Subject: Inline screw-locking machine for our module range

We supply modules to machine builders, who set them into their own lines for small electronic housings. They want a benchtop inline screw-locking machine: carriers run in at one end, screws are driven from above, carriers leave at the other end. We would take about 200 a year.

The first job is M2 screws with a PH1 recess, 3 to 8 mm long, supplied loose in bulk, within a field of 80 x 60 mm on each housing. Allow 4 s a screw at most. The bit must return to a taught hole within 0.1 mm, and a screw left standing proud must be reported. Larger screws will follow with change parts, so we need 2.5 N m, and some builders will fit their own driver of up to 1.3 kg.

Each station gets exactly 1,000 mm of line. Carriers ride 200 ±1 mm above the bench, weigh up to 2.5 kg loaded and are 80 to 155 mm wide, reset by hand; the first are 99.5 wide, 200 long and 10 thick. One must be able to wait while another is worked on. Line signals follow IPC-SMEMA-9851.

The bench is 700 mm deep, with a shelf 900 mm above it. Two people must be able to lift the machine: 50 kg. It gets 220 V, 50 Hz, 440 W, and air at 0.4 to 0.8 MPa. The hall is clean and dry.

One stop button must halt everything even if the control hangs, and the driver must not sink when power goes. The builders provide the interlocked guarding; we still want a hood in front of the moving parts that stays open by itself and takes a 100 N push.

Our target is EUR 4,500 per machine. You have milling, turning, welding, sheet-metal work, printing and assembly in house, and buy castings, mouldings, springs, extrusions, forgings, gears, boards and coatings outside.

# The design

**What the line asks of the axes**

The carrier stops in the line, so the screws have to come to it. I put the screw feeder behind the conveyor, inside the robot's reach. From its pick point to the far corner of the 80 x 60 field is 164 mm along the line and 200 mm across it. I give both axes 260 mm, and 70 mm vertically, since the pick point and the housing's top both lie about 50 mm under the raised nozzle.

Time sets the speed. An 8 mm M2 screw of 0.4 pitch takes 20 turns, which is 1.2 s at 1,000 rpm. At 500 mm/s two cross moves take about 0.9 s with their ramps, the vertical strokes 0.6 s, and picking and settling 0.3 s. That makes about 3 s.

**An arm from behind**

A table that moves the work would have to lift a 2.5 kg carrier out of the line and move it 200 mm. A bridge carried at both ends needs a rail in front of the conveyor, where the operator reaches in, and a second drive against racking. I choose a fixed beam on two columns behind the work, with a saddle running along it and an arm pointing at the operator. The front stays open.

The price is overhang. With the heaviest driver the head is about 4 kg. At the arm's front end it hangs some 330 mm in front of the beam's middle, which is 13 N m, and the arm with its motor adds about 6.5. Over rails 42 mm apart these 19.5 N m make 460 N, or 230 N a block; the driver's float spring pushes up with 40 N at most and only relieves them. Two 12 mm rails with four blocks carry this easily. Play is the greater concern: blocks 72 mm apart steer a tip up to 341 mm away, so play in them grows almost five times at the tip.

For the drives, a ball screw of 10 mm lead would turn at 3,000 rpm, where a stepper has little torque left. A 20-tooth pulley of 3 mm pitch moves 60 mm a turn and needs only 500 rpm. The cost target rules out servos, so all three axes get open-loop steppers of 57 mm frame and steel-cord belts. At 6,400 steps a turn, one step is 0.009 mm.

With the fitted driver X moves about 8.5 kg by my estimate. Its 1.9 N m motor gives 60 N at speed, so 7 m/s². Y has 1.0 N m and 40 N for about 3.2 kg. Belt pull decides the shafts: 35 N a run loads the Y and Z motors with 70 N, and they bear 75. That is close, so the tension must be set with a gauge. X wants 60 N a run, 120 N in all, so its pulley sits on a shaft of its own with a ball bearing above.

Z needs a counterforce, or the driver sinks when power goes. A brake costs money and wiring; a tension spring does it with 26 N at the top and 54 N at the bottom. The bare slide is about 0.55 kg, so with a 1.3 kg driver and the suction head it weighs about 19 N. A spring of 20 N would leave 1 N, which its tolerance can eat; 26 N less a tenth is still 23. At the lowest point, with the float fully pressed, the motor must find 54 + 40 N less 4 N for the slide without its float, so 90 N, against 130 N at rest.

**Holding a 3 mm screw**

Blowing screws through a hose suits long ones. An M2 x 3 is only 4.6 mm overall with a 4 mm head, and would tilt in any hose that passes its head. So a bought turntable feeder presents one screw at a time and a sprung suction nozzle lifts it. At 0.7 bar under room pressure, the 3.6 mm bore holds it with 0.07 x 10.2 = 0.7 N.

The bought driver gives 2.94 N m through a clutch. It floats 10 mm on its own 9 mm rail against a spring, and a light barrier darkens from 3 mm of float. A proud screw keeps the driver too high and the barrier dark, so Z halts short of its taught depth. If that lasts when the clutch trips or the time runs out, the control reports the screw.

**Three belts and a clamp**

On one long belt a waiting carrier would push against the one being worked on. I use an entry, a work and an exit section, each with its own small stepper. A 2.5 kg carrier at a friction of 0.3 needs 7.4 N; 0.2 N m on a 10.75 mm radius gives 18.6 N. The rear rail slides on two cross guides, moved by a self-locking trapezoidal screw. Hexagon shafts drive the rear belts at every width from 70 to 175 mm.

One air cylinder raises a stop. Another lifts the nest on two dowels until the housing meets pads under a hold-down plate. At 0.4 MPa its 20 mm bore gives 125 N, against 25 N of weight and 55 N from the float spring and the heaviest driver.

**Making two hundred**

At this volume only the conveyor rails, beam and arm earn a tool: plain 6063 extrusions, sawn and then milled where rails seat. T-slots in the conveyor rails take the nuts of the belt rollers, which can so be shifted to stretch the belts. Columns, saddle and Z plates are milled from 6061. Deck, side plates and arm base are laser-cut plate, drilled or tapped in jigs. Covers are laser-cut 5052 sheet, folded where needed. Most turned pieces are aluminium, stainless or bronze; carrier, nest and pads are milled phenolic; belt beds are acetal. None of our own pieces is cast or moulded. Columns and deck, and saddle, arm base and arm, are screwed up square and then reamed together for dowels. That avoids tight hole positions, but they stay matched sets.

The hood is folded aluminium on two friction pivots, 312 mm behind the base's front face. From there the head's farthest corner lies at a radius of 352 mm, its leads at 357 and the roof at 364, so it swings clear wherever the axes stand. A 100 N push on its edge, with the hood's weight and less the pivots' friction, becomes about 500 N at the stop rods 50 mm from the pivot, so rods and right pivot post are heat-treated steel. A captive thumb screw in the left cheek holds the shut hood to the column.

**Wiring, assembly, service**

The electrics sit on a tray that slides out at the back like a drawer. The stop button opens a two-channel relay, which cuts the six stepper drives by two contactors in series, the driver's mains and the supply of valves and feeder, without the control card. One cable chain runs behind the beam and one beside the arm; the driver's lead and vacuum tube arch over the head.

Assembly runs base, conveyor, feeder and driver supply, columns and beam, arm, head, tool, then cables and hood. The nozzle unscrews by hand, and then the bit pulls out downward.

**Against the brief**

- Field 80 x 60: met. The hold-down window less the nozzle leaves 89 x 75.
- Bulk M2 screws: the nozzle's 4.2 mm pocket takes their 4 mm heads, but the feeding isn't shown yet. The feeder's maker must confirm lengths of 3 to 8 mm; the shortest are to be tried in the feeder.
- 4 s a screw: about 3 s calculated; to be tested.
- 0.1 mm: not shown yet. By the sizes the bit's tip can shift 0.04 mm to each side in its bush, the nest 0.02 on its dowels at the field's corners, and a step is 0.01, so 0.07 in all. The 0.03 left must cover the overhang, which is the risk, and any play in the chuck and in the lift cylinder's guides: to be tested. As play in the X blocks grows almost five times at the tip, these guides must be ordered preloaded, which the parts list doesn't ask for yet. The bush is reamed to 4.02 once it is pressed in, and asks for ground bits; at 4.1 the tip would shift 0.19. The nest has a hole and a slot 0.02 wider than its dowels; 0.1 would give it 0.05 to each side. Two sprung balls press the housing into one corner of the nest, where it would otherwise have 0.2 to each side.
- Proud screw: sensed; the smallest height it finds is to be tested.
- 2.5 N m: met, 2.94. Larger screws still need their own bit, holder and nozzle.
- 1.3 kg driver, no sinking: met by calculation, with 26 N less a tenth, so 23, against an estimated 19; the slide is to be weighed. A driver with another nose needs its own clamp and adapter.
- 1,000 mm of line: met, 1,000. Carrier height: 199.5 by the sizes, but the rubber feet give a little under the weight; to be measured, with washers over the feet if needed.
- 2.5 kg carriers: met, 18.6 N of belt pull against 7.4. Widths: the conveyor takes 70 to 175, but nest and hold-down fit the 100 mm setting only, so other widths need their own.
- Waiting carrier: met, the entry belt is 294 mm long for a 200 mm carrier and ends 51 mm short of the one being worked on. IPC-SMEMA-9851: the signals follow it, but the sockets are 4-pin round ones, so two adapter leads must come in the box, one for each neighbour. They aren't among the parts yet; to be tested.
- Depth 700: met, 603 with the hood shut, before plugs, and 655 over the hood's whole swing. Height 900: met, 801 with it open and 870 as its rear corner swings over.
- 50 kg: about 45 with feeder, carrier and pendant; to be weighed.
- 440 W: the two supplies are rated at 350 + 90 W output. Their losses come on top at full load, so the draw is to be measured. X and Y stand still while the driver runs, so the two supplies don't peak together; if the draw still passes 440 W, the card must start the axes more gently.
- Air from 0.4 MPa: met for the clamp; the ejector's vacuum at that pressure is to be tested.
- Stop: met by the wiring. Axes, belts, driver, cylinders and feeder lose their power without the card, though X and Y can coast on to a rubber buffer and the spring draws Z up. How far they coast has to be measured, and the builders asked whether their guarding allows for it. Off the relay, the feeder's 10 W turntable would run on, so it shares the valves' contact there: 14 W at 24 V is 0.6 A of its 6. Lost steps go unseen until the next homing, as there are no encoders, so the card must home again between carriers.
- Hood: stays open, 18 N m of friction against 5.4 of weight; 100 N met by calculation for rods and post, to be tested on the sheet. Even with half the friction gone, 700 N on the right rod alone, 63 mm from its flange, makes about 540 MPa, against about 750 for this steel; the post bears less. At the shut hood's top edge, 235 mm above the pivot, a push inward makes 23.5 N m, which just about overcomes the 23.4 of friction and weight. So the thumb screw holds it shut, and the operator frees it by hand. With half the friction gone the screw takes 9 N m, or 300 N at 30 mm from the pivot, which M5 carries. Left loose, it lets such a push swing the hood open; whether that calls for a catch that latches by itself is a question for the builders. The hood leaves the space under 373 mm open and has no switch, so it doesn't replace the builders' guarding.
- EUR 4,500: not costed. Steppers, belts, the spring in place of a brake and the absence of moulds serve it.

One more limit: 35 N a run keeps the Z belt's slack side taut only up to 70 N of thrust, and above 75 N the motor's shaft is overloaded. At the lowest point the return spring takes 50 N of that, which leaves 20 for the float spring. So the control halts Z on its way down while the light barrier is dark, which keeps the float to about its first 3 mm; the thrust there is to be measured.

**What holds up the release**

Two measurements come first: how closely the bit returns to a taught hole, with the overhang's play in it, and what the slide weighs with a 1.3 kg driver. The feeder's maker must also confirm the screws, the preloaded guides and the adapter leads must enter the parts list, and the cost has to be worked out.

design.py (build123d, millimetres) builds the pieces and their assembly, and ends with product, the parts list, where each made piece names the folder of its shop programs. Its other words: bodies: what moves as one, the first standing still; joins: how the copies of a body hold; joints: a tree, each at 0 in the pose drawn; stops: copies that meet at the end of a range; loops: pins that close a linkage; couples: gears, screws, belts and cables; followers: pushed along until they touch; springs: their two ends; cables: drawn only; order: each copy with the way it comes from, and how far; show: about six seconds of the product at work; beside: lies by the product; yearly: how many are made in a year; spec: the ratings, loads, sizes and flows of such a product; drives: what moves each axis; tools: tool points with their payload; tolerances: datums, sizes and fits that matter, by piece. Part 1 of 5:

FILE: design.py
"""Benchtop inline screw-locking robot: three stepper-and-belt axes over a three-section edge conveyor."""

import math
from collections import defaultdict, namedtuple
from contextlib import contextmanager
from dataclasses import dataclass, replace

from build123d import *


UP, DOWN, RIGHT, LEFT, BACK, FRONT = (Vector(*v) for v in ((0, 0, 1), (0, 0, -1), (1, 0, 0), (-1, 0, 0), (0, 1, 0), (0, -1, 0)))
SIDES = (-1, 1)
CUT = Mode.SUBTRACT
LEAD_IN = 0.5

# ---------------------------------------------------------------- fasteners; set screws and all screws on the axes and the hood, but not its thumb screw, get thread locker
CAP, BUTTON, FLAT, GRUB, HEX, CLINCHED = "ISO4762", "ISO7380", "ISO10642", "ISO4026", "ISO4017", "STUD"
SCREW_NAMES = {CAP: "Cap screw", BUTTON: "Button screw", FLAT: "Flat screw", GRUB: "Set screw", HEX: "Hex screw"}
PITCH = {3: 0.5, 4: 0.7, 5: 0.8, 6: 1}
CLEARANCE = {3: 3.4, 4: 4.5, 5: 5.5, 6: 6.6}
COUNTERBORE = {3: 6, 4: 8, 5: 10, 6: 11}
CAP_HEAD = {3: 5.5, 4: 7, 5: 8.5, 6: 10}
HEX_KEY = {2: 1.5, 3: 2.5, 4: 3, 5: 4, 6: 5}
FINE = 1  # pitch of the panel and nozzle threads
RUN, PRESS = 0.04, 0.02  # off a running shaft; the least interference
DOWEL_D, DOWEL_L, DOWEL_OUT, DOWEL_PLAY = 4, 12, 5, 0.02  # pressed into one piece, and a sliding fit in the next
DOWELED = [["Left column", "Deck"], ["Right column", "Deck"], ["Arm base", "Saddle"], ["Y arm", "Arm base"]]  # screwed up square, then reamed together and kept as a set


@dataclass(frozen=True)
class Bolts:
    """Like screws. points: under their heads; way: where the heads face; grip: from there to the tapped face."""

    kind: str
    size: int
    length: float
    grip: float
    way: Vector
    points: list

    def at(self, *places):
        """The same pattern on a piece that stands at each of these places."""
        turned = (places[0] * Pos(self.way)).position - places[0].position
        return replace(self, way=turned, points=[(place * Pos(p)).position for place in places for p in self.points])

    def seats(self, depth=0):
        return [seat(Vector(p) - self.way * depth, self.way) for p in self.points]

    def threads(self, depth):
        """The tapped holes that a bought part has for them."""
        return [thread(False, self.size, a.position, b.position) for a, b in zip(self.seats(self.grip), self.seats(self.grip + depth))]


def seat(at, up=UP, along=None):
    """A place whose z points up and whose x points along."""
    return Plane(origin=at, z_dir=up, x_dir=along).location


def thread(male, d, start, end, pitch=None):
    return {"male": male, "d": d, "pitch": pitch or PITCH[d], "from": [round(v, 3) for v in start], "to": [round(v, 3) for v in end]}


def grid(xs, ys, zs):
    """Every point with one of these coordinates."""
    xs, ys, zs = (v if isinstance(v, (list, tuple)) else [v] for v in (xs, ys, zs))
    return [(x, y, z) for x in xs for y in ys for z in zs]


def pair(pitch, middle=0):
    return (middle - pitch / 2, middle + pitch / 2)


# ---------------------------------------------------------------- the axes and where each unit stands
X_RANGE, Y_RANGE, Z_RANGE = (-45, 215), (-81, 179), (-70, 0)
FLOAT_TRAVEL, NOZZLE_TRAVEL, CYLINDER_STROKE, NEST_RISE = 10, 6, 10, 4
LIFT_TRAVEL = CYLINDER_STROKE - 2  # the work meets the pads before the piston meets its cover, so the air clamps it
WIDTH, WIDTH_LEAST, WIDTH_MOST = 100, 70, 175  # between the conveyor rails
HOOD_SWING = 95

BASE = Pos(0, 0, 0)  # on the bench, under the middle of the front face
CONVEYOR = Pos(0, 60, 188)  # on the front rail's face, level with the pulleys
GANTRY = Pos(0, 390, 374)  # the middle of the beam's underside
SADDLE = GANTRY * Pos(-71, 0, 0)
ARM = Pos(-43, 25, 448)  # the front end of the arm, at the foot of its web
HEAD = Pos(-65, 130, 413)  # the Z plate's lower edge, abreast of the bit
TOOL = Pos(-154, 130, 377)  # on the bit's axis, under the driver clamp
HOOD = Pos(0, 312, 417)  # on the hood's pivot: so far forward that the roof swings clear of the head wherever it stands


def seen(unit, source):
    """Where the unit `source` stands, seen from `unit`."""
    return unit.inverse() * source


# ---------------------------------------------------------------- bought drive parts, to catalogue sizes
Guide = namedtuple("Guide", "rail_w rail_h pitch sink block_w block_l height gap along across")
MGN9 = Guide(9, 6.5, 20, 3.5, 20, 39.9, 10, 2, 16, 15)
MGN12 = Guide(12, 8, 25, 4.5, 27, 45.4, 13, 3, 20, 20)
MGN15 = Guide(15, 10, 40, 4.5, 32, 58.8, 16, 4, 25, 25)
BLOCK_THREAD, BLOCK_GRIP = 3.5, 5
DATUM_H, DATUM_W = 1.5, 2  # the milled shoulders that rails and blocks are set against


def rail_holes(guide, length):
    count = int((length - 10) // guide.pitch) + 1
    return [(k - (count - 1) / 2) * guide.pitch for k in range(count)]


def rail_bolts(guide, length):
    """M3 in the end holes and in every second one between."""
    holes, grip = rail_holes(guide, length), guide.rail_h - guide.sink
    used = [x for k, x in enumerate(holes) if min(k, len(holes) - 1 - k) % 2 == 0]
    return Bolts(CAP, 3, 8 if grip < 5 else 10, grip, UP, grid(used, 0, grip))


def block_bolts(guide, grip=BLOCK_GRIP, kind=CAP):
    return Bolts(kind, 3, grip + 3, grip, UP, grid(pair(guide.along), pair(guide.across), guide.height + grip))


# NEMA 23 flange: 47.14 bolt square, 38.1 pilot, 8 x 24 shaft with a flat
MOTOR_FRAME, MOTOR_BOLTS, MOTOR_PILOT, MOTOR_SHAFT, MOTOR_SHAFT_L, MOTOR_EAR, SHAFT_FLAT = 57, 47.14, 38.1, 8, 24, 5, 0.5
MOTORS, Z_SHAFT_L = {"X": 76, "Y": 51, "Z": 70}, 30  # body lengths; the Z motor has the long shaft


def motor_bolts(grip, length):
    return Bolts(CAP, 4, length, grip, UP, grid(pair(MOTOR_BOLTS), pair(MOTOR_BOLTS), grip))


# HTD 3M, 20 teeth, 15 wide: 60 mm a turn; pulleys and idlers have 16.5 between their flanges
PULLEY_TEETH, BELT_PITCH, PULLEY_D, PULLEY_FLANGE, PULLEY_W, PULLEY_RIM, PULLEY_HUB = 20, 3, 18.34, 22, 18, 0.75, 7
IDLER_RECESS, IDLER_CORE = 1, 16  # the idler's inner rings lie this far inside its flanges
BELT_W, BELT_BACK = 15, 1.3
DRIVE_GAP = 22  # from the face that carries a rail to the carriage over it
BEARING, BEARING_SEAT = (5, 8.5, 16, 5), 15.99  # 625: bore, inner ring, outside, width; its seat is N7
SPACER_D, SPACER_COLLAR, SPACER_SHORT, SPACER_LONG = 8.4, 1.7, 4, 21
IDLER_FOOT, ROLLER_FOOT = 20, 12  # the spacers' feet bridge the slots they stand on
PULLEY_GRUBS = Bolts(GRUB, 4, 4, 0, BACK, [(0, MOTOR_SHAFT / 2 - SHAFT_FLAT + 4, -PULLEY_HUB / 2)])

# Tensioner: x points away from the motor. Its jack screw draws the belt to 35 N a run on Y and Z, whose motors bear 75 N on the shaft,
# and to 60 N on X; then the idler's screw locks it
TENSION_SLOT, TENSION_X, TENSION_W, TENSION_T = 8, (-6, 12), 20, 6


def jack_bolt(length, grip):
    return Bolts(CAP, 3, length, grip, RIGHT, [(TENSION_X[1] + grip, 0, -TENSION_T / 2)])


JACK_SCREWS = {"X": jack_bolt(20, 15), "Y": jack_bolt(12, 7), "Z": jack_bolt(10, 5.5)}

# Belt clamp: a comb that takes six teeth of each belt end and needs no tightening. x along the belt, the belt's toothed side at y = 0,
# the slot's mouth at z = 0. Its vane is the home flag of Y and Z
CLAMP_L, CLAMP_W, CLAMP_H, CLAMP_SLOT, CLAMP_DEPTH, CLAMP_BOLT_Y = 36, 18, 20, 1.4, 17.5, 4.75
GROOVE_D, GROOVES = 1.9, grid([BELT_PITCH * (k - 5.5) for k in range(12)], 0.3, 0)
VANE_L, VANE_T, VANE_LOW = 11, 2, 3  # each flag darkens its beam from home to the hard stop
VANE_Y = (VANE_T - CLAMP_W) / 2
VANE_TIP = (CLAMP_L / 2 + VANE_L, VANE_Y)
CLAMP_BOLTS = Bolts(CAP, 3, 22, CLAMP_H - 3, UP, grid(pair(28), CLAMP_BOLT_Y, CLAMP_H - 3))  # on X it stands on its mouth


def clamp_back_bolts(carriage_t):
    """On Y and Z its mouth faces the wall, and it is screwed to the carriage by its back."""
    return Bolts(CAP, 3, carriage_t + 6, carriage_t, UP, grid(pair(16), CLAMP_BOLT_Y, CLAMP_H + carriage_t))


BUFFER_D, BUFFER_H, BUFFER_STUD = 10, 12, 6
BUFFER_BOLT = Bolts(CAP, 4, BUFFER_STUD, 0, UP, [(0, 0, 0)])
FORK, FORK_SLOT, FORK_TAB, FLAG_CLEAR = (6, 11, 9), (5, 6), (8, 2), 5  # light barrier; its flag passes over the screw
FORK_BOLT = Bolts(BUTTON, 3, 8, FORK_TAB[1], UP, [(7, 0, FORK_TAB[1])])

# ---------------------------------------------------------------- base
BASE_W, BASE_D, FOOT_H, FOOT_D = 506, 520, 25, 40
SHEET, SIDE_T, DECK_T, DECK_TOP = 2, 8, 8, 134
SIDE_X, FLOOR_TOP, DECK_UNDER, BASE_BACK = BASE_W / 2 - SIDE_T, FOOT_H + SHEET, DECK_TOP - DECK_T, BASE_D - SHEET
BAND_Y, BAND_TOP, CONSOLE_LIP, CONSOLE_CREASE, CONSOLE_RUN, CONSOLE_BACK = 12, 64, 56, 95, 55, 76
CONSOLE_TOP, CONSOLE_W, DECK_FRONT = DECK_TOP + SHEET, 2 * SIDE_X - 0.6, 62
SLOPE = Vector(0, CONSOLE_RUN, CONSOLE_TOP - CONSOLE_CREASE)
FEET = grid(pair(384), 45, FOOT_H) + grid(pair(466), 490, FOOT_H)  # the rear ones stand close to the side plates
FOOT_STUD = 7.5
BUTTONS = {"Green": (-200, 96), "Red": (148,), "Amber": (200,)}
BUTTON_D, BUTTON_L, BUTTON_BEZEL, BUTTON_LENS = 19, 26, 22, 15
BUTTON_SEATS = {colour: [seat(Vector(x, 0, CONSOLE_CREASE) + SLOPE / 2, RIGHT.cross(SLOPE), RIGHT) for x in xs] for colour, xs in BUTTONS.items()}
ROCKER, ROCKER_CUT, ROCKER_BEZEL = seat((-183, BAND_Y, 43), FRONT, RIGHT), (28.5, 22), (31, 25)
STOP_BUTTON, STOP_D, STOP_L, STOP_HEAD = seat((195, BAND_Y, 41), FRONT, RIGHT), 16, 24, 28  # its head passes under the console's lip
PENDANT_PORT, PORT_CUT, PORT_PITCH, JACK_POST = seat((0, BAND_Y, 43), FRONT, RIGHT), (19, 11), 25, 5  # D-sub, shell size E
JACK_BOLTS = Bolts(CAP, 3, 6, SHEET, UP, grid(pair(PORT_PITCH), 0, 0))
PORT_BOLTS = Bolts(CAP, 3, 8, 4.5, UP, grid(pair(PORT_PITCH), 0, JACK_POST + 4.5))
PENDANT = Pos(393, -5, 0) * Rot(0, 0, -3)
SIDE_PLUGS, SIDE_PLUG_D, SIDE_PLUG_L = [seat((-BASE_W / 2, y, 95), LEFT, BACK) for y in (85, 120)], 16, 42  # GX16
TOOTHED_T, EARTH_LUG_T = 0.5, 1  # toothed washers bite through paint and anodising
FLOOR_BOLTS = Bolts(BUTTON, 4, 10, SHEET + TOOTHED_T, DOWN, grid(pair(BASE_W - SIDE_T), (60, 270, 455), FOOT_H - TOOTHED_T))
DECK_BOLTS = Bolts(BUTTON, 4, 16, DECK_T, UP, grid(pair(BASE_W - SIDE_T), (130, 300, 490), DECK_TOP))
REAR_BOLTS = Bolts(BUTTON, 4, 10, SHEET, BACK, grid(pair(BASE_W - SIDE_T), BASE_D, (50, 105)))
CONSOLE_BOLTS = Bolts(HEX, 4, 8, SHEET, UP, grid((-232, -17, 0, 17, 232), 69, CONSOLE_TOP))  # a spanner slackens them under the conveyor, and the console slides off
GUSSET_L, GUSSET_T, GUSSET_Z, GUSSET_LAND = 32, 20, 112, 5
GUSSETS = [seat((s * BASE_W / 2, 70, GUSSET_Z), UP, RIGHT * s) for s in SIDES]
GUSSET_BOLTS = Bolts(CAP, 4, 14, SIDE_T, LEFT, grid(-SIDE_T, pair(11), 9))
VENTS, VENT_SLOT = [(y, 78) for y in range(190, 340, 16)], (50, 6)
REGULATOR, AIR_HOLE, AIR_HOLE_D = seat((-BASE_W / 2, 308, 105), UP, RIGHT), (365, 78), 10
REGULATOR_BOLTS = Bolts(CAP, 4, 10, 3, LEFT, grid(-3, pair(54), 0))
# The deck's cable ways are shut by membranes, pierced to fit each lead (x, y, diameter)
Way = namedtuple("Way", "at leads")
GROMMET_D = 26
DECK_WAYS = {
    "Grommet": Way((-212, 499), [(6.5, -3.5, 2.5), (0, -3.5, 2.5), (-6.5, -3.5, 4), (-6.5, 3.5, 4), (0, 3.5, 5), (6.5, 3.5, 5)]),
    "Motor grommet": Way((222, 455), [(-6, -4, 4), (6, 3, 5)]),
    "Station grommet": Way((19, 117), [*grid(pair(7), pair(9), 4), (0, 0, 3)]),
}
LINE_SOCKETS = {name: seat((x, BASE_D, 95), BACK, LEFT) for name, x in (("upstream", -30), ("downstream", 10))}  # GX16, wired to IPC-SMEMA-9851
INLET, INLET_CUT = seat((160, BASE_D, 80), BACK, LEFT), (28, 32)  # IEC 60320 C14 with fuse and filter
INLET_BOLTS = Bolts(BUTTON, 3, 8, 3 + SHEET, UP, grid(pair(40), 0, 3))
FAN, FAN_SIZE, FAN_T = seat((-100, BASE_BACK, 85), FRONT, RIGHT), 60, 15
FAN_BOLTS = Bolts(BUTTON, 4, 10, SHEET, DOWN, grid(pair(50), pair(50), -SHEET))

# The electrical tray and all on it. It is a drawer: with the rear cover and two screws off and its leads unplugged, it slides out at the back
TRAY_W, TRAY_Y, TRAY_T, TRAY_POST, TRAY_POST_D = 430, (85, 495), 3, 8, 4.2
TRAY_UNDER = FOOT_H + TRAY_POST
TRAY_TOP, TRAY_POST_X = TRAY_UNDER + TRAY_T, pair(TRAY_W - 14)
TRAY_POSTS = grid(TRAY_POST_X, (93, 290, 487), FOOT_H)
TRAY_BOLTS = Bolts(CAP, 3, 8, TRAY_T, UP, grid(TRAY_POST_X, TRAY_POSTS[-1][1], TRAY_TOP))
TRAY_PINS, TRAY_PIN = grid(TRAY_POST_X, TRAY_POSTS[0][1], TRAY_UNDER), (4, 3.2, 6)  # shoulder screws: diameter, shoulder, thread
Module = namedtuple("Module", "size places")
MODULES = {
    "Power supply": Module((215, 115, 30), [Pos(-82, 428, TRAY_TOP)]),
    "Safety relay": Module((75, 45, 60), [Pos(100, 440, TRAY_TOP)]),
    "Contactor": Module((45, 44, 57), [Pos(x, 391, TRAY_TOP) for x in (78, 150)]),
    "Fuse block": Module((66, 26, 30), [Pos(86, 480, TRAY_TOP)]),
    "Axis drive": Module((103, 75, 34), [Pos(x, 325, TRAY_TOP) for x in (-132, 0, 132)]),
    "Belt drive": Module((72, 55, 20), [Pos(x, 190, TRAY_TOP) * Rot(0, 0, 90) for x in (5, 65, 125)]),
    "Valve island": Module((90, 40, 45), [Pos(184, 188, TRAY_TOP) * Rot(0, 0, 90)]),
}
LUG, LUG_T, TERMINAL = 9, 2, 10
DUCT, DUCT_SIZE = Pos(0, 262, TRAY_TOP), (400, 36, 30)
DUCT_BOLTS = Bolts(BUTTON, 3, 6, LUG_T, UP, grid(pair(360), 0, LUG_T))
EARTH_STACK = TOOTHED_T + EARTH_LUG_T
EARTH_BOLT = Bolts(BUTTON, 4, 6, EARTH_STACK, UP, [(185, 470, TRAY_TOP + EARTH_STACK)])
EARTH_BAR, EARTH_BAR_SIZE = Pos(166, 484, TRAY_TOP), (50, 10, 10)
DECK_EARTH = Bolts(BUTTON, 4, 8, EARTH_STACK, DOWN, [(205, 500, DECK_UNDER - EARTH_STACK)])
FLOOR_EARTH = Bolts(BUTTON, 4, 8, SHEET, DOWN, [(226, 507, FOOT_H)])
REAR_EARTH = Bolts(BUTTON, 4, 8, SHEET, BACK, [(215, BASE_D, 56)])
CONSOLE_EARTH = Bolts(CLINCHED, 4, 10, SHEET, FRONT, [(-150, 0, 78)])  # its head lies flush, under the paint
CARD_SIZE, CARD_T, CARD_POST = (160, 100), 1.6, 10
CARD = Pos(-118, 170, TRAY_TOP + CARD_POST)
CARD_BOLTS = Bolts(CAP, 3, 6, CARD_T, UP, grid((*pair(CARD_SIZE[0] - 10), 0), pair(CARD_SIZE[1] - 10), CARD_T))
CARD_PLUGS = {
    **{name: (x, 43) for name, x in (("X", -61), ("Z", -45), ("belt 1", -29), ("Y", -13), ("belt 2", 13), ("belt 3", 29), ("valves", 45), ("upstream", 62))},
    **{name: (x, -43) for name, x in (("conveyor", -61), ("button 1", -45), ("pendant", -29), ("button 2", -13), ("button 3", 11.5), ("button 4", 26.5), ("relay", 41.5), ("station", 59))},
    **{name: (-73, y) for name, y in (("feeder", 27), ("X home", 12), ("Y home", -3), ("head", -21))},
    **{name: (73, y) for name, y in (("supply", 22), ("downstream", 2), ("driver", -18))},
}
CARD_POST_BOLTS = Bolts(CAP, 3, 4, 0, UP, [(x, y, -CARD_POST) for x, y, _ in CARD_BOLTS.points])


def module_bolts(size):
    return Bolts(CAP, 3, 6, LUG_T, UP, grid(pair(size[0] + LUG), 0, LUG_T))


FEEDER_SIZE, FEEDER_STEP, FEEDER_PICK, STAND_T = (126, 202, 149), (68, 92), 18, 8
FEEDER = Pos(-168, 282, DECK_TOP + STAND_T)
FEEDER_BOLTS = Bolts(FLAT, 4, 14, STAND_T, DOWN, grid(pair(96), (25, 177), -STAND_T))
STAND_WINDOW = (pair(FEEDER_SIZE[0] - 20), pair(FEEDER_SIZE[1] - 90, FEEDER_SIZE[1] / 2))
STAND_BOLTS = Bolts(CAP, 4, 14, STAND_T, UP, grid(pair(140), (30, 180), 0))
CONTROLLER, CONTROLLER_SIZE, CONTROLLER_DIAL = Pos(76, 380, DECK_TOP), (228, 110, 122), (86, 92)
CONTROLLER_BOLTS = Bolts(CAP, 4, 8, LUG_T, UP, grid(pair(120), (-6, CONTROLLER_SIZE[1] + 6), LUG_T))

# ---------------------------------------------------------------- conveyor
RAIL_X, RAIL_CAP, RAIL_T, RAIL_Z, LOWER_SLOT = (-531, 463), 3, 20, (-44, 16), -31
SLOT_MOUTH, SLOT_LIP, SLOT_W, SLOT_DEPTH, RAIL_WALL = 5.6, 1.8, 11, 5.8, 2
RAIL_CORE = RAIL_T - 2 * SLOT_DEPTH
REAR_Y, DECK_Z = RAIL_T + WIDTH, DECK_TOP - CONVEYOR.position.Z
SECTIONS, SECTION_L = [-489 + 322 * k for k in range(3)], 294  # entry, work, exit
ROLLER_D, ROLLER_W, FLAT_BELT, BELT_OFF = 20, 11, (10, 1.5), 1
FLAT_STRETCH = 0.05  # the belt goes on slack, and its roller draws it out by this much at the slot's end
FLAT_FREE_L = round((2 * SECTION_L + math.pi * ROLLER_D) / (1 + FLAT_STRETCH))
BELT_TOP, ROLLER_RIM = ROLLER_D / 2 + FLAT_BELT[1], (22, 1)  # the rim keeps the belt on, and stays under the carrier
SMALL_FRAME, SMALL_L, SMALL_BOLTS, SMALL_PILOT, SMALL_SHAFT, SMALL_SHAFT_L, MOTOR_PLATE_T = 50, 31, 41, 22, 6.35, 38, 6
WHEEL_D, WHEEL_SKIRT, WHEEL_H, WHEEL_SKIRT_T, WHEEL_BORE = 30, 40, 12, 3, 10
WHEEL_GRUB = Bolts(GRUB, 3, 5, 0, BACK, [(0, SMALL_SHAFT / 2 - SHAFT_FLAT + 5, 6.5)])
BELT_MOTORS = [seat((x, -MOTOR_PLATE_T, 0), BACK, LEFT) for x in SECTIONS]
SMALL_MOTOR_BOLTS = Bolts(CAP, 3, 35, SMALL_L, DOWN, grid(pair(SMALL_BOLTS), pair(SMALL_BOLTS), -SMALL_L))
MOTOR_PLATE_BOLTS = Bolts(FLAT, 4, 20, MOTOR_PLATE_T + SLOT_DEPTH, DOWN, grid(pair(34), 0, 0))  # under the motor, into the rail's core
FRONT_PULLEY_L, FRONT_GRUBS_Z, SHAFT_AF, HEX_PLAY, SHAFT_END, SHAFT_L, JOURNAL_D, BUSH_D = 26, (6, 20), 8, 0.15, 13, 186, 14, 16
FRONT_GRUBS = Bolts(GRUB, 3, 5, 0, BACK, grid(0, SMALL_SHAFT / 2 - SHAFT_FLAT + 5, FRONT_GRUBS_Z))
CLIP_GROOVE, WIDTH_GROOVE = (13.4, 1.1), (7.6, 0.9)  # DIN 471, 14 and 8 mm
BED_L, BED_W, BED_Z, BED_SINK = 262, 12, (-7, ROLLER_D / 2), 4.5
BED_BOLTS = Bolts(CAP, 4, 20, BED_W - BED_SINK + SLOT_DEPTH, BACK, grid(pair(200), BED_W - BED_SINK, 0))
RAIL_FACES = {"front": (RAIL_T, BACK), "rear": (REAR_Y, FRONT)}
BEDS = {rail: [seat((x + SECTION_L / 2, y, 0), UP, way.cross(UP)) for x in SECTIONS] for rail, (y, way) in RAIL_FACES.items()}
SLOT_NUT = (10, 10, 3.8)
SLOT_NUT_Z = (SLOT_DEPTH - RAIL_T, SLOT_DEPTH - RAIL_T - SLOT_NUT[2])
ROLLER_SLOT, ROLLER_SLACK = 32, 13  # the roller's screw passes the rail's core in a slot, to a nut in the outer T-slot
ROLLER_BOLT = Bolts(CAP, 5, 30, 0, UP, [(0, 0, SPACER_SHORT + BEARING[3])])
GUIDE_L, GUIDE_T, GUIDE_BEVEL = 56, 8, (14, 5)  # they lead the carrier in between the rails
GUIDE_BOLTS = Bolts(CAP, 3, 20, GUIDE_T, UP, grid(pair(23), -RAIL_T / 2, GUIDE_T))  # down into the rail's core, on each side of the shaft
GUIDES = {rail: seat((SECTIONS[0], y, RAIL_Z[1]), UP, way.cross(UP)) for rail, (y, way) in RAIL_FACES.items()}
CROSS_X, CROSS_L, FOOT_W, FOOT_L, POST_L, FOOT_TOP = pair(450), 150, 50, 46, 24, -20
CROSS_RAILS = [seat((x, RAIL_T + POST_L + 1 + CROSS_L / 2, DECK_Z), UP, BACK) for x in CROSS_X]
CROSS_BLOCKS = [seat((x, REAR_Y - FOOT_L / 2, DECK_Z), UP, BACK) for x in CROSS_X]
SLOT_WASHER = (15, 2)  # spans the slot, so that its lips carry nothing
FOOT_BOLTS = Bolts(BUTTON, 5, 30, RAIL_T + SLOT_WASHER[1], RIGHT, grid(FOOT_L / 2 + RAIL_T + SLOT_WASHER[1], pair(38), LOWER_SLOT - DECK_Z))
RAIL_POSTS, POST_SINK = [Pos(x, RAIL_T, DECK_Z) for x in CROSS_X], 7
POST_RAIL_BOLTS = Bolts(CAP, 5, 30, POST_L - POST_SINK + SLOT_DEPTH, BACK, grid(pair(36), POST_L - POST_SINK, LOWER_SLOT - DECK_Z))
POST_DECK_BOLTS = Bolts(CAP, 5, 35, 28, UP, grid(pair(14), POST_L / 2, 28))
RAIL_CAPS = {rail: [seat((x, y + RAIL_T / 2, 0), UP, RIGHT * s) for x, s in zip(RAIL_X, SIDES)] for rail, y in (("front", 0), ("rear", REAR_Y))}
RAIL_CAP_BOLTS = Bolts(FLAT, 3, 10, RAIL_CAP, RIGHT, grid(RAIL_CAP, 0, (LOWER_SLOT, 0)))
# Width screw Tr12x3 with its nut and bearing block
WIDTH_X, WIDTH_SCREW, WIDTH_LEAD, WIDTH_SCREW_L, WIDTH_JOURNAL, WIDTH_BUSH = 35, 12, 3, 135, 8, 10
NUT_D, NUT_L, NUT_FLANGE = 18, 14, (44, 20, 6)
WIDTH_NUT = seat((WIDTH_X, REAR_Y + RAIL_T, LOWER_SLOT), BACK, LEFT)
NUT_BOLTS = Bolts(CAP, 4, 18, NUT_FLANGE[2] + SLOT_DEPTH, UP, grid(pair(32), 0, NUT_FLANGE[2]))
SCREW_BLOCK, SCREW_BLOCK_SIZE, SCREW_BLOCK_FOOT = Pos(WIDTH_X, 2 * RAIL_T + WIDTH_MOST + NUT_FLANGE[2], DECK_Z), (20, 15, 35), (44, 8)
WIDTH_JOURNAL_L = SCREW_BLOCK_SIZE[1] + 2.5
SCREW_BLOCK_BOLTS = Bolts(CAP, 4, 14, SCREW_BLOCK_FOOT[1], UP, grid(pair(32), SCREW_BLOCK_SIZE[1] / 2, SCREW_BLOCK_FOOT[1]))
SENSOR_BLOCKS, SENSOR_BLOCK_W, SENSOR_BLOCK_T, SENSOR_BLOCK_Z, SHELF, EYE_D, EYE_Z = [Pos(x, 0, 0) for x in (-285, 356)], 32, 10, (-9, 23), (35, 12), 4, 19
SENSOR_BLOCK_BOLTS = Bolts(CAP, 4, 20, SENSOR_BLOCK_T - 3 + SLOT_DEPTH, FRONT, grid(pair(18), 3 - SENSOR_BLOCK_T, 0))

# Clamp station
STATION_X, FENCE_SIZE, FENCE_Z, UPRIGHT, UPRIGHT_Z = -31, (180, 10), (-7, 31), (20, 12), (-13, 63)
STATION = Pos(STATION_X, 0, 0)
UPRIGHTS = [Pos(x, 0, 0) for x in pair(FENCE_SIZE[0] + UPRIGHT[0] + 0.2, STATION_X)]
FENCE_BOLTS = Bolts(CAP, 5, 18, FENCE_SIZE[1] - 5 + SLOT_DEPTH, FRONT, grid(pair(120), 5 - FENCE_SIZE[1], 0))
WASHER_T = 1
UPRIGHT_BOLTS = Bolts(CAP, 5, 25, WASHER_T + UPRIGHT[1] + SLOT_DEPTH, FRONT, [(0, -UPRIGHT[1] - WASHER_T, 0)])
HOLD_T, HOLD_Y, HOLD_WINDOW, WORK_X, WORK_Y = 8, (-12, 140), (94, 80), -44, RAIL_T + WIDTH / 2
HOLD_BOLTS = Bolts(FLAT, 4, 18, HOLD_T, UP, grid(pair(10), -UPRIGHT[1] / 2, UPRIGHT_Z[1] + HOLD_T))
PAD, PADS = (26, 70, 12), [Pos(x, WORK_Y, UPRIGHT_Z[1]) for x in pair(123, WORK_X)]
PAD_BOLTS = Bolts(FLAT, 4, 18, HOLD_T, UP, grid(0, pair(44), HOLD_T))
CARRIER, CARRIER_SIZE, CARRIER_WINDOW = Pos(WORK_X, WORK_Y, BELT_TOP), (200, WIDTH - 0.5, 10), (90, 66)
NEST_SIZE, NEST_SPIGOT, NEST_NOTCH, WORK_SIZE, WORK_HOLES = (176, 84, 16), 9.8, (30, 9), (146, 64, 19), (70, 44)
WORK_Z = UPRIGHT_Z[1] - PAD[2] - NEST_RISE - WORK_SIZE[2] - BELT_TOP
# Two spring plungers take up the housing's play and press it into the nest's front left corner. Their balls are drawn pushed back, 0.1 clear of it
WORK_PLAY, PLUNGER_D, PLUNGER_L = 0.4, 4, 9
PLUNGERS = [seat((WORK_SIZE[0] / 2, 0, 21.5), RIGHT), seat((0, WORK_SIZE[1] / 2, 21.5), BACK)]
CYLINDER_Y, CYLINDER_H, CYLINDER_TOP = 57, 38, 46
LIFT, LIFT_SIZE, LIFT_PLATE = Pos(WORK_X, CYLINDER_Y, DECK_Z), (76, 30), (70, (-8, 20))
STOPPER_SIZE, STOP_BLOCK = (48, 24), (24, 24, 18)
STOPPER = seat((WORK_X + CARRIER_SIZE[0] / 2 + STOP_BLOCK[0] / 2 + 0.2, CYLINDER_Y, DECK_Z), UP, LEFT)
AIR_PORTS, AIR_PORT_Z, AIR_PORT_L = pair(9), 18, 7
THROTTLE_NEEDLE = (5, 12)  # each port has a meter-out throttle, set to 100 mm/s and locked
# A sensor looks up at the carrier's nose at the stop, and each cylinder has a reed switch for each end of its stroke
STATION_EYE, STATION_EYE_SIZE = Pos(54, 38, DECK_Z), (12, 10, 40)
STATION_HUB, REED, REED_Z = Pos(0, 32, DECK_Z), (4, 14), (22, 22 + CYLINDER_STROKE - 2)
REEDS = {name: [Pos(place.position.X + x, CYLINDER_Y - size[1] / 2, DECK_Z + z) for x, z in zip(xs, REED_Z)]
         for name, place, size, xs in (("Lift", LIFT, LIFT_SIZE, (14, 4)), ("Stop", STOPPER, STOPPER_SIZE, (6, 16)))}
LIFT_PLATE_T = BELT_TOP + CARRIER_SIZE[2] - NEST_SPIGOT + NEST_RISE - LIFT_TRAVEL - DECK_Z - CYLINDER_TOP
LOCATOR_D, LOCATOR_L, LOCATOR_OUT, LOCATOR_X = 5, 12, 3, pair(56)  # two dowels centre the nest as it rises
LOCATORS = grid(LOCATOR_X, WORK_Y - CYLINDER_Y, CYLINDER_TOP + LIFT_PLATE_T)


def cylinder_bolts(size):
    return Bolts(CAP, 4, 45, CYLINDER_H, UP, grid(pair(size[0] - 10), 0, CYLINDER_H))


LIFT_PLATE_BOLTS = Bolts(CAP, 4, 12, 7, UP, grid(pair(30), 0, CYLINDER_TOP + 7))
STOP_BLOCK_BOLTS = Bolts(CAP, 4, 12, 7, UP, grid(pair(11), 0, CYLINDER_TOP + 7))

# ---------------------------------------------------------------- gantry and X axis
GANTRY_W, COLUMN, COLUMN_TAB, BEAM_H = 566, (30, 80), 8, 62
BEAM_L, COLUMN_Z = GANTRY_W - 2 * COLUMN_TAB, DECK_TOP - GANTRY.position.Z
MOTOR_POCKET = (60, 86, 6.5)  # width, length and corner radius
COLUMN_POCKET = (56, (-216, -102), 20)  # in the outer face
BEAM_BOX, BEAM_WALL, BEAM_RIM, BEAM_VOID = 16, 4, 46, 30
COLUMN_BOLTS = Bolts(CAP, 6, 20, DECK_T, DOWN, [p for x in pair(GANTRY_W - COLUMN[0]) for p in grid(pair(14, x), pair(56), COLUMN_Z - DECK_T)])
COLUMN_DOWELS = [seat(p) for p in grid(pair(GANTRY_W - COLUMN[0]), pair(28), COLUMN_Z)]
EAR_REACH, EAR_LOW, EAR_CORNER = 92, -24, 11  # each column's tab runs forward to the hood's pivot
BEAM_BOLTS = [Bolts(FLAT, 5, 20, COLUMN_TAB, RIGHT * s, grid(s * GANTRY_W / 2, pair(66), BEAM_BOX / 2)) for s in SIDES]
COVER_W, COVER_DROP, COVER_T = 52, 12, 1.5  # the strip over the belt; its gap to the beam's rim keeps a 12 mm finger out
COVER_BOLTS = Bolts(BUTTON, 3, 6, COVER_T, UP, grid(pair(GANTRY_W - COLUMN_TAB), pair(24), BEAM_H))
X_RAIL_L, X_GAUGE, SADDLE_SIZE, SADDLE_FLOOR, SADDLE_RISER, SADDLE_TOP = 384, 42, (118, 70), 7, 8, 64
X_MIDDLE = seen(GANTRY, SADDLE).position.X + sum(X_RANGE) / 2
SADDLE_Z = BEAM_BOX + MGN12.height
X_RAILS = [Pos(X_MIDDLE, y, BEAM_BOX) for y in pair(X_GAUGE)]
X_BLOCKS = [Pos(p) for p in grid(pair(72), pair(X_GAUGE), BEAM_BOX)]
X_BLOCK_BOLTS = block_bolts(MGN12, kind=BUTTON).at(*X_BLOCKS)  # the belt runs over their heads
X_MOTOR, X_IDLER = Pos(246, 0, 0), seat((-252, 0, BEAM_BOX), UP, LEFT)
# The X pulley sits on a shaft of its own, between the motor and a bearing above it
X_HUB_D, X_HUB_Z, BEARING_PLATE_T, BEARING_PLATE_W = 16, (10, BEAM_BOX + SPACER_LONG - IDLER_RECESS - PULLEY_HUB), 6, 26
X_FLAT_Z, BEARING_PLATE_Z = (X_HUB_Z[1] + 1, X_HUB_Z[1] + 9), BEAM_H - COVER_T - BEARING_PLATE_T
X_HUB_GRUB = replace(PULLEY_GRUBS, points=[(0, PULLEY_GRUBS.points[0][1], 20)])
BEARING_PLATE_BOLTS = Bolts(CAP, 3, 12, BEARING_PLATE_T, UP, grid((GANTRY_W - COLUMN_TAB) / 2, pair(48), BEAM_H - COVER_T))
X_CLAMP = seat((0, PULLEY_D / 2, SADDLE_Z + SADDLE_FLOOR), UP, LEFT)
X_BUFFERS = [Pos(x, X_GAUGE / 2, BEAM_BOX) for x in pair(X_RAIL_L + BUFFER_D + 1, X_MIDDLE)]
X_FLAG = -50  # the tip of the vane under the saddle
X_HOME = seat((seen(GANTRY, SADDLE).position.X + X_RANGE[0] + X_FLAG, 0, BEAM_BOX), UP, LEFT)
X_HOME_WAY = (-205, 0, 6)
MOTOR_PLUG, MOTOR_PLUG_SIZE = seat((GANTRY_W / 2 - COLUMN[0], -20, -142), LEFT, BACK), (24, 24, 44)
MOTOR_PLUG_BOLTS = Bolts(CAP, 3, 8, LUG_T, UP, grid(0, pair(33), LUG_T))

# Cable chains, 15 x 40 inside
LINK_PITCH, LINK_W, LINK_H, LINK_CHEEK, LINK_PIN, LINK_BEND, LINK_SAG, CHAIN_END = 30, 50, 20, 2.3, 6, 40, 3, 32
CHAIN_END_BOLTS = Bolts(FLAT, 3, 8, 2.5, UP, grid(-22, pair(24), 2.5 - LINK_H / 2))
Chain = namedtuple("Chain", "fixed moving way links solved")
CHAINS = {
    "X": Chain(Vector(70, 475, 373), Vector(30, 475, 485), RIGHT, 12, 4),
    "Y": Chain(Vector(41, 262, 530), Vector(41, 192, 631), BACK, 11, 3),
}
X_TRAY_X, TRAY_SHEET, X_TRAY_FLANGE, TRAY_RIM, TRAY_PLAY = (-130, 190), 2, 16, 12, 0.3
X_TRAY_BOLTS = Bolts(BUTTON, 4, 10, TRAY_SHEET, BACK, grid((-110, 0, 170), COLUMN[1] / 2 + TRAY_SHEET, BEAM_BOX / 2))

# ---------------------------------------------------------------- Y arm
ARM_X, ARM_H, ARM_CAP, ARM_END = (-20, 41), 108, 4, 431
ARM_WEB, ARM_WALL, ARM_FLOOR, ARM_BOSS = 6, 3, 8, 10
Y_RAIL_Z, Y_RAIL_L, Y_RAIL_FRONT, Y_LEDGE = 86, 384, 19, DRIVE_GAP - MGN15.height
Y_RAIL = seat((-Y_LEDGE, Y_RAIL_FRONT + Y_RAIL_L / 2, Y_RAIL_Z), LEFT, BACK)
Y_BELT_Z, Y_WINDOW = 51, 60
Y_MOTOR, Y_IDLER = seat((ARM_WEB, 36, Y_BELT_Z), LEFT, BACK), seat((0, 416, Y_BELT_Z), LEFT, BACK)
# A fin between the Y belt's runs keeps fingers out of both nips
NIP_Y, NIP_Z, NIP_T = (48.5, 399.5), (52.5, 66), 1.5
NIP_BOLTS = Bolts(BUTTON, 3, 6, NIP_T, LEFT, grid(-NIP_T, (70, 224, 378), 61))
Y_BUFFERS = [Y_RAIL * Pos(x, 0, 0) for x in pair(Y_RAIL_L + BUFFER_D + 1)]
ARM_PORTS = [(20, 98), (20, 6), (-15, 12)]
ARM_CAP_BOLTS = [Bolts(CAP, 3, 10, ARM_CAP, way, [(x, y, z) for x, z in ARM_PORTS]) for way, y in ((FRONT, 0), (BACK, ARM_END + ARM_CAP))]
CAP_CORNER, CAP_NOTCH, ARM_WAY = 14, (7, 18), ((148, 194), 16)  # the cables enter the arm at its back and leave at its side
ARM_BASE_T, ARM_BASE_X, ARM_BASE_Y, ARM_BASE_TAIL = 10, (-87, -20, 111), (202, 327, 403, 428), (48, 80, 475)
ARM_BOLTS = Bolts(CAP, 5, 16, ARM_BASE_T, DOWN, grid((11, 31), (215, 305), -ARM_BASE_T) + grid((11, 31), 415, -ARM_BASE_T))
SADDLE_BOLTS = Bolts(FLAT, 4, 20, ARM_BASE_T, UP, grid((-36, 0, 36), pair(SADDLE_SIZE[1] - SADDLE_RISER), SADDLE_TOP + ARM_BASE_T))
SADDLE_DOWELS = [seat((-54 * s, s * (SADDLE_SIZE[1] - SADDLE_RISER) / 2, SADDLE_TOP)) for s in SIDES]
ARM_DOWELS = [seat((31, y, 0)) for y in (260, 390)]
STANCHION_W, STANCHION_TOP, STANCHION_T, STANCHION_SHOULDER, Y_TRAY_T = 54, 34, 8, 18, 3
STANCHION_H = CHAINS["Y"].fixed.Z - LINK_H / 2 - Y_TRAY_T - ARM.position.Z
STANCHIONS = [Pos(57, y, 0) for y in (ARM_BASE_Y[0] + STANCHION_T / 2, 416)]
STANCHION_HOLES = [(17, 38), (26, 54), (36, 39)]
STANCHION_BOLTS = Bolts(CAP, 4, 18, ARM_BASE_T, DOWN, grid((10, 44), 0, -ARM_BASE_T))
Y_TRAY_Y = (190, 426)
Y_TRAY_BOLTS = Bolts(FLAT, 3, 10, Y_TRAY_T, UP, grid((8, 26), 0, STANCHION_H + Y_TRAY_T))
CHAIN_POST = (22, 50)


def chain_ends(name):
    """The two end brackets' places. Each lies on its support, with its x toward the chain."""
    chain = CHAINS[name]
    return seat(chain.fixed, UP, chain.way), seat(chain.moving, UP, chain.way)


CHAIN_POST_H = CHAINS["X"].moving.Z - LINK_H / 2 - ARM.position.Z
CHAIN_POST_BOLTS = Bolts(CAP, 4, 18, ARM_BASE_T, DOWN, grid(-19, pair(38), -LINK_H / 2 - CHAIN_POST_H - ARM_BASE_T))

# ---------------------------------------------------------------- Z unit
Z_PLATE_T, Z_PLATE_Y, Z_PLATE_Z = 8, (-32, 32, 64, 106), (0, 42, 70, 140, 204)
Z_FACE, SLIDE_T, SLIDE_Y, SLIDE_Z = -Z_PLATE_T, 6, (-31.5, -3.5, 12, 19.5), (0, 86, 100, 178)
SLIDE_IN = Z_FACE - DRIVE_GAP
SLIDE_OUT = SLIDE_IN - SLIDE_T
Y_BLOCKS = [seat((DRIVE_GAP - Y_LEDGE, y, Y_RAIL_Z + seen(HEAD, ARM).position.Z), LEFT, BACK) for y in (27, 87)]
Y_CLAMP = seat((CLAMP_H, 80, Y_BELT_Z - PULLEY_D / 2 + seen(HEAD, ARM).position.Z), LEFT, FRONT)
Y_HOME = Pos(0, Y_RANGE[0], 0) * seen(ARM, HEAD) * Y_CLAMP * Pos(*VANE_TIP, CLAMP_H - DRIVE_GAP)
Y_HOME_WAY = (92, 22, 5.5)
Z_RAIL_Y, Z_RAIL_L, Z_BELT_Y = -17, 168, 20
Z_RAIL = seat((Z_FACE, Z_RAIL_Y, 97), LEFT, UP)
Z_BLOCKS = [seat((Z_FACE, Z_RAIL_Y, z), LEFT, UP) for z in (109, 155)]
Z_BUFFERS = [Z_RAIL * Pos(x, 0, 0) for x in pair(Z_RAIL_L + BUFFER_D + 1)]
Z_PINS, Z_PIN_L = [seat((Z_FACE, Z_RAIL_Y + (MGN12.rail_w + DOWEL_D) / 2, z), LEFT) for z in (30, 164)], 10  # the rail is set against them
Z_MOTOR, Z_IDLER = seat((0, Z_BELT_Y, 174.5), LEFT, UP), seat((Z_FACE, Z_BELT_Y, 16), LEFT, DOWN)
Z_CLAMP = seat((SLIDE_IN + CLAMP_H, Z_BELT_Y - PULLEY_D / 2, 123), LEFT, UP)
Z_HOME = Z_CLAMP * Pos(*VANE_TIP, CLAMP_H - DRIVE_GAP)
SPRING_X, SPRING_Y, SPRING_Z, ANCHOR_D, RETURN_SPRING = -46, 5, (58, 200), 6, (18, 1.6)  # 26 to 54 N: it holds the slide and the heaviest tool up without power
FLOAT_RAIL_L, FLOAT_T, FLOAT_Y, FLOAT_Z = 60, 8, (-29, -5, 12), (-40, 36, 58)
FLOAT_RAIL = seat((SLIDE_OUT, Z_RAIL_Y, 31.5), LEFT, UP)
FLOAT_BLOCK = seat((SLIDE_OUT, Z_RAIL_Y, 32), LEFT, UP)
FLOAT_IN = SLIDE_OUT - MGN9.height
FLOAT_MID, FLOAT_OUT = FLOAT_IN - FLOAT_T / 2, FLOAT_IN - FLOAT_T
FLOAT_SENSOR, FLOAT_FLAG_Z = seat((SLIDE_OUT, 4, 32), LEFT, UP), (21, 29)  # dark from 3 mm of float to its stop
SEAT_W, SEAT_T, SEAT_REACH, HANGER_D, HANGER_L, FLOAT_SPRING = 12, 8, 21, 5, 40, (8, 1)
SEAT_Z = (FLOAT_BLOCK.position.Z + MGN9.block_l / 2 + FLOAT_TRAVEL, FLOAT_Z[2] + HANGER_L)
SEAT_BOLTS = Bolts(CAP, 3, 10, SEAT_T - 3, LEFT, grid(SLIDE_OUT - SEAT_T + 3, Z_RAIL_Y, (69, 80)))
HANGER_BOLT = Bolts(CAP, 4, 7, 0, UP, [(FLOAT_MID, Z_RAIL_Y, FLOAT_Z[2])])
Z_COVER_X, Z_COVER_T, Z_COVER_TOP, Z_COVER_CREASE, Z_COVER_RUN, Z_COVER_BACK = -64, 1.2, 208, 194, 14, 34
Z_COVER_SLOPE = Vector(0, -1, 1).normalized()
Z_COVER_BOLTS = [Bolts(BUTTON, 3, 8, Z_COVER_T, way, [(-Z_PLATE_T / 2, Z_PLATE_Y[0] - Z_COVER_T + y, z)])
                 for way, y, z in ((FRONT, 0, 18), (Z_COVER_SLOPE, Z_COVER_RUN / 2, Z_COVER_CREASE + Z_COVER_RUN / 2))]
Z_FLOOR_T, Z_FLOOR_NOTCH, Z_FLOOR_EDGE = 1.5, (SLIDE_IN + 1.5, 18), 7  # shuts the cover under the idler, and takes the jack screw
Z_FLOOR_BOLTS = Bolts(BUTTON, 3, 6, Z_FLOOR_T, DOWN, grid(-Z_PLATE_T / 2, (-27, 5), -Z_FLOOR_T))
BRIDGE_Y = (26, 66)
BRIDGE_T = CHAINS["Y"].moving.Z - LINK_H / 2 - HEAD.position.Z - Z_PLATE_Z[-1]
BRIDGE_BOLTS = Bolts(CAP, 4, 10, BRIDGE_T, UP, grid(-Z_PLATE_T / 2, (52, 60), Z_PLATE_Z[-1] + BRIDGE_T))
EJECTOR, EJECTOR_SIZE = Pos(42, 44, Z_PLATE_Z[-1] + BRIDGE_T), (36, 16, 10)
UNION, UNION_D, UNION_L, UNION_H = EJECTOR * Pos(0, 0, EJECTOR_SIZE[2]) * Rot(0, 0, 160), 9, 12, 44  # the tall elbow on the ejector's suction port
HUB, HUB_SIZE = seat((Z_FACE, 56, 166), LEFT, UP), (36, 14, 12)  # where the head's three sensors plug in
Z_HOME_WAY, FLOAT_WAY = (5, 12), (-40, 165, 5.5)

# ---------------------------------------------------------------- driver and suction nozzle
COLLAR_H, COLLAR_W, COLLAR_EAR, COLLAR_SLIT, NOSE_D = 16, 30, (24, 14), 1.5, 22
COLLAR_SINK = 2  # the clamp sits in a slot across the float plate, which holds the bit square
COLLAR_BACK = seen(TOOL, HEAD).position.X + FLOAT_OUT + COLLAR_SINK
COLLAR_BOLTS = Bolts(CAP, 4, 16, FLOAT_T - COLLAR_SINK, RIGHT, grid(COLLAR_BACK + FLOAT_T - COLLAR_SINK, pair(14), COLLAR_H / 2))
PINCH_BOLT = Bolts(CAP, 4, 14, (COLLAR_EAR[1] + COLLAR_SLIT) / 2, FRONT, [(4.5 - COLLAR_EAR[0], -COLLAR_EAR[1] / 2, COLLAR_H / 2)])
DRIVER_ROWS = [(28, 18), (28, 81), (36, 82), (36, 131), (30, 140), (18, 146), (11, 146), (9, 172)]  # diameter, height
NOSE_THREAD, STACK_THREAD, THREAD_L, TAP_L, THREAD_CORE, RELIEF = 18, 14, 6, 7, 2.6, 2  # M18x1 and M14x1
CHUCK_D, CHUCK_END, BIT_D, BIT_NECK, BIT_Z = 10, -15, 4, 3, (-6, -38, -86)  # bit: 4 mm round shank
NOSE_PILOT, NOSE_END, ADAPTER_FLOOR = 15, -13, -17  # the pilot centres the adapter, and with it the bit's bush
BIT_BUSH, BIT_BUSH_FLANGE = (4.02, 6), (9, 1)  # reamed once it is pressed in
BALL_D, BALL_Z, BALL_CATCH = 2, -12.5, 0.4  # the chuck's two sprung balls catch in the bit's groove
STACK_D, ADAPTER_END, SEAL_POCKET = 25, -20, (6.5, 1.8)
WEB_Z = ADAPTER_END - THREAD_L - THREAD_CORE
SLEEVE_END, WEB_T, WEB_BORE, SPRING_ROOM, HOLDER_BORE, PORT_Z = -44, 2, 4.5, 8, 9, -35
HOLDER_Z = SLEEVE_END - THREAD_L - THREAD_CORE
PORT_FLAT = (10, 11)  # for the elbow's gasket: from the axis, and length
NUT_TOP, NUT_TIP, NUT_END, HOLDER_FLANGE, STEM_D, STEM_L = 20, 12, -58, 6, 7, 14
NOZZLE_D, NOZZLE_BORE, NOZZLE_SEAT, NOZZLE_TIP, NOZZLE_POCKET = 5, 3.6, 7, -90, (4.2, 2)
NOZZLE_SPRING = (7, 0.7)  # 8 N at rest: three times what the vacuum pulls on the holder

# ---------------------------------------------------------------- hood
HOOD_X, HOOD_T, HOOD_ROOF, HOOD_ROOF_Y, HOOD_LIP = (-289, 350), 2, 365, (35, 268), (-10, 384)
HOOD_NOSE, HOOD_HEEL, HOOD_ROD = (-112, 46), (62, -53), 10
HOOD_EDGE = (Vector(0, *HOOD_HEEL) - Vector(0, *HOOD_NOSE)).normalized()
HOOD_OUT = HOOD_EDGE.cross(RIGHT)
# The cheek's lower edge meets one stop rod when the hood is open, and one in front of it when it is shut
HOOD_STOPS = [(HOOD_OUT * (Vector(0, *HOOD_HEEL).dot(HOOD_OUT) + HOOD_ROD / 2) + HOOD_EDGE * along).rotate(Axis.X, swing) for along, swing in ((74, 0), (-50, HOOD_SWING))]
POST_FLANGE, POST_BORE, POST_DOWEL_D, STOP_ROD_L = (20, 3), 6.4, 3, (13, 68)
STOP_ROD_BOLTS = [Bolts(CAP, 6, l + 7, l, RIGHT * s, [p + RIGHT * s * (GANTRY_W / 2 + l) for p in HOOD_STOPS]) for s, l in zip(SIDES, STOP_ROD_L)]
# On each pivot two disc springs squeeze the hood with 2.5 kN: 18 N m of friction in all, against 5.4 of weight
FRICTION_T, PIVOT_POST_L = -HOOD_X[0] - HOOD_T - GANTRY_W / 2, sum(HOOD_X)
THRUST_T, DISCS_T, PIVOT_HEAD = 2, 2.8, 2.2
PIVOT_L = FRICTION_T + HOOD_T + THRUST_T + DISCS_T + PIVOT_HEAD
PIVOT_BOLTS = [Bolts(kind, 6, size, l, RIGHT * s, [(s * (GANTRY_W / 2 + l), 0, 0)]) for s, kind, l, size in zip(SIDES, (BUTTON, CAP), (PIVOT_L, PIVOT_POST_L + PIVOT_L), (20, 80))]
PIVOT_POST, POST_DOWEL = seat(RIGHT * GANTRY_W / 2, RIGHT, UP), (0, -7.5, 0)  # the dowel keeps the post from turning
# A captive thumb screw holds the shut hood to the left column. It is drawn sprung back, as the hood is open
CATCH_D, CATCH_HOLE, CATCH_REACH = 5, 8, 9
CATCH, CATCH_MOUTH = (seat(Vector(x, -7, -29).rotate(Axis.X, swing), LEFT) for x, swing in ((HOOD_X[0], -HOOD_SWING), (-GANTRY_W / 2, 0)))


# ================================================================ features
def box(x, y, z, mode=Mode.ADD):
    """A block between two values on each axis."""
    with Locations(tuple(sum(v) / 2 for v in (x, y, z))):
        Box(*(abs(b - a) for a, b in (x, y, z)), mode=mode)


def rods(d, length, places, mode=Mode.ADD):
    """Cylinders that start at each place and run along its z, or against it if length is negative."""
    with Locations(*places):
        Cylinder(d / 2, abs(length), align=(Align.CENTER, Align.CENTER, Align.MIN if length > 0 else Align.MAX), mode=mode)


def drilled(d, depth, places):
    rods(d, -depth, places, CUT)


def countersunk(d, places):
    """A 90 degree cone, d across at the face."""
    with Locations(*places):
        Cone(0, d / 2, d / 2, align=(Align.CENTER, Align.CENTER, Align.MAX), mode=CUT)


def bored(d, depth, places):
    """A locating bore with its lead-in."""
    drilled(d, depth, places)
    countersunk(d + 2 * LEAD_IN, places)


def doweled(places, wall=0, pressed=False):
    """Reamed holes for dowels: through a wall, or blind and 2 deeper than the dowel reaches."""
    drilled(DOWEL_D + (-PRESS if pressed else DOWEL_PLAY), wall or 2 + (DOWEL_L - DOWEL_OUT if pressed else DOWEL_OUT), places)


def upturned(places):
    return [place * Rot(180, 0, 0) for place in places]


def cleared(bolts, sunk=0):
    """Clearance holes, with countersinks for flat heads or counterbores `sunk` deep."""
    drilled(CLEARANCE[bolts.size], bolts.grip, bolts.seats())
    if bolts.kind == FLAT:
        countersunk(2.24 * bolts.size + 0.1, bolts.seats())
    if sunk:
        rods(COUNTERBORE[bolts.size], sunk, bolts.seats(), CUT)


def tapped(bolts, through=0):
    """Threads through a wall, or blind ones: two pitches past the screw's tip, and the core drill two more."""
    pitch, mouths = PITCH[bolts.size], bolts.seats(bolts.grip)
    depth = bolts.length - bolts.grip + 2 * pitch
    drilled(bolts.size, through or depth, mouths)
    if not through:
        drilled(bolts.size - pitch, depth + 2 * pitch, mouths)

def outline(plane, corners):
    """A sketch through corners (u, v), or (u, v, radius) where they are rounded."""
    with BuildSketch(plane) as sketch:
        Polygon(*[c[:2] for c in corners], align=None)
        for c in corners:
            if len(c) > 2 and c[2]:
                fillet(sketch.vertices().sort_by_distance((*c[:2], 0))[0], c[2])
    return sketch.sketch


def oblong(plane, u, v, radius=0):
    return outline(plane, [(u[0], v[0], radius), (u[1], v[0], radius), (u[1], v[1], radius), (u[0], v[1], radius)])


def slots(plane, centres, length, width, turn=0):
    with BuildSketch(plane) as sketch:
        with Locations(*centres):
            SlotOverall(length, width, rotation=turn)
    return sketch.sketch


def folded(plane, line, t):
    """The section of bent sheet: one face follows the line, the metal lies to its left, inside radius t."""
    line = [Vector(*p) for p in line]
    lefts = [UP.cross(b - a).normalized() for a, b in zip(line, line[1:])]
    near, far = [], []
    for p, a, b in zip(line, lefts[:1] + lefts, lefts + lefts[-1:]):
        turn, q = a.cross(b).Z, p + (a + b) * (t / (1 + a.dot(b)))
        radii = (0, 0) if abs(turn) < 1e-6 else (2 * t, t) if turn > 0 else (t, 2 * t)
        near.append((p.X, p.Y, radii[0]))
        far.append((q.X, q.Y, radii[1]))
    return outline(plane, near + far[::-1])


def turned(rows):
    """A body of revolution about z through rows (diameter, z), or (diameter, z, chamfer)."""
    points = []
    for before, row, after in zip(rows[-1:] + rows, rows, rows[1:] + rows[:1]):
        p, *next_to = (Vector(r[0] / 2, r[1]) for r in (row, before, after))
        points += [p + (q - p).normalized() * row[2] for q in next_to] if len(row) > 2 else [p]
    revolve(outline(Plane.XZ, [(p.X, p.Y) for p in points]), Axis.Z)


def hexagon(plane, across_flats):
    with BuildSketch(plane) as sketch:
        RegularPolygon(across_flats / 2, 6, major_radius=False)
    return sketch.sketch


def level(z):
    return Plane.XY.offset(z)


def across(x):
    """The plane of y and z at x; it extrudes to the right."""
    return Plane.YZ.offset(x)


def facing(y):
    """The plane of x and z at y; it extrudes to the front."""
    return Plane.XZ.offset(-y)


# ================================================================ base
def make_floor_pan():
    with BuildPart() as pan:
        extrude(folded(across(-CONSOLE_W / 2), [(BAND_Y, BAND_TOP), (BAND_Y, FOOT_H), (BASE_BACK, FOOT_H)], SHEET), CONSOLE_W)
        box(pair(BASE_W), (BAND_Y + 4 * SHEET, BASE_BACK), (FOOT_H, FLOOR_TOP))
        cleared(FLOOR_BOLTS)
        cleared(FLOOR_EARTH)
        rods(CLEARANCE[6], SHEET, FEET, CUT)
        rods(TRAY_POST_D, SHEET, TRAY_POSTS, CUT)
        for place, (w, h) in ((ROCKER, ROCKER_CUT), (PENDANT_PORT, PORT_CUT)):
            extrude(oblong(Plane(place), pair(w), pair(h)), -SHEET, mode=CUT)
        extrude(slots(Plane(PENDANT_PORT), [(0, 0)], PORT_PITCH + 3.2, 3.2), -SHEET, mode=CUT)
        drilled(STOP_D + 0.2, SHEET, [STOP_BUTTON])
    return pan.part


def make_side_plate(side):
    inner, outer = side * SIDE_X, side * BASE_W / 2
    with BuildPart() as plate:
        extrude(outline(across(inner), [
            (BAND_Y, FLOOR_TOP), (BASE_BACK, FLOOR_TOP), (BASE_BACK, DECK_UNDER), (DECK_FRONT - 0.3, DECK_UNDER), (DECK_FRONT - 0.3, CONSOLE_TOP),
            (CONSOLE_RUN, CONSOLE_TOP, 3), (0, CONSOLE_CREASE, 3), (0, CONSOLE_LIP, 3), (BAND_Y, CONSOLE_LIP)]), side * SIDE_T)
        for bolts in (FLOOR_BOLTS, DECK_BOLTS, REAR_BOLTS):
            tapped(replace(bolts, points=[p for p in bolts.points if p[0] * side > 0]))
        cleared(GUSSET_BOLTS.at(GUSSETS[side > 0]))
        if side < 0:
            drilled(SIDE_PLUG_D, SIDE_T, SIDE_PLUGS)  # M16x1
            tapped(REGULATOR_BOLTS.at(REGULATOR), through=SIDE_T)
            drilled(AIR_HOLE_D, SIDE_T, [seat((outer, *AIR_HOLE), LEFT)])
        else:
            extrude(slots(across(inner), VENTS, *VENT_SLOT, turn=90), SIDE_T, mode=CUT)
    return plate.part
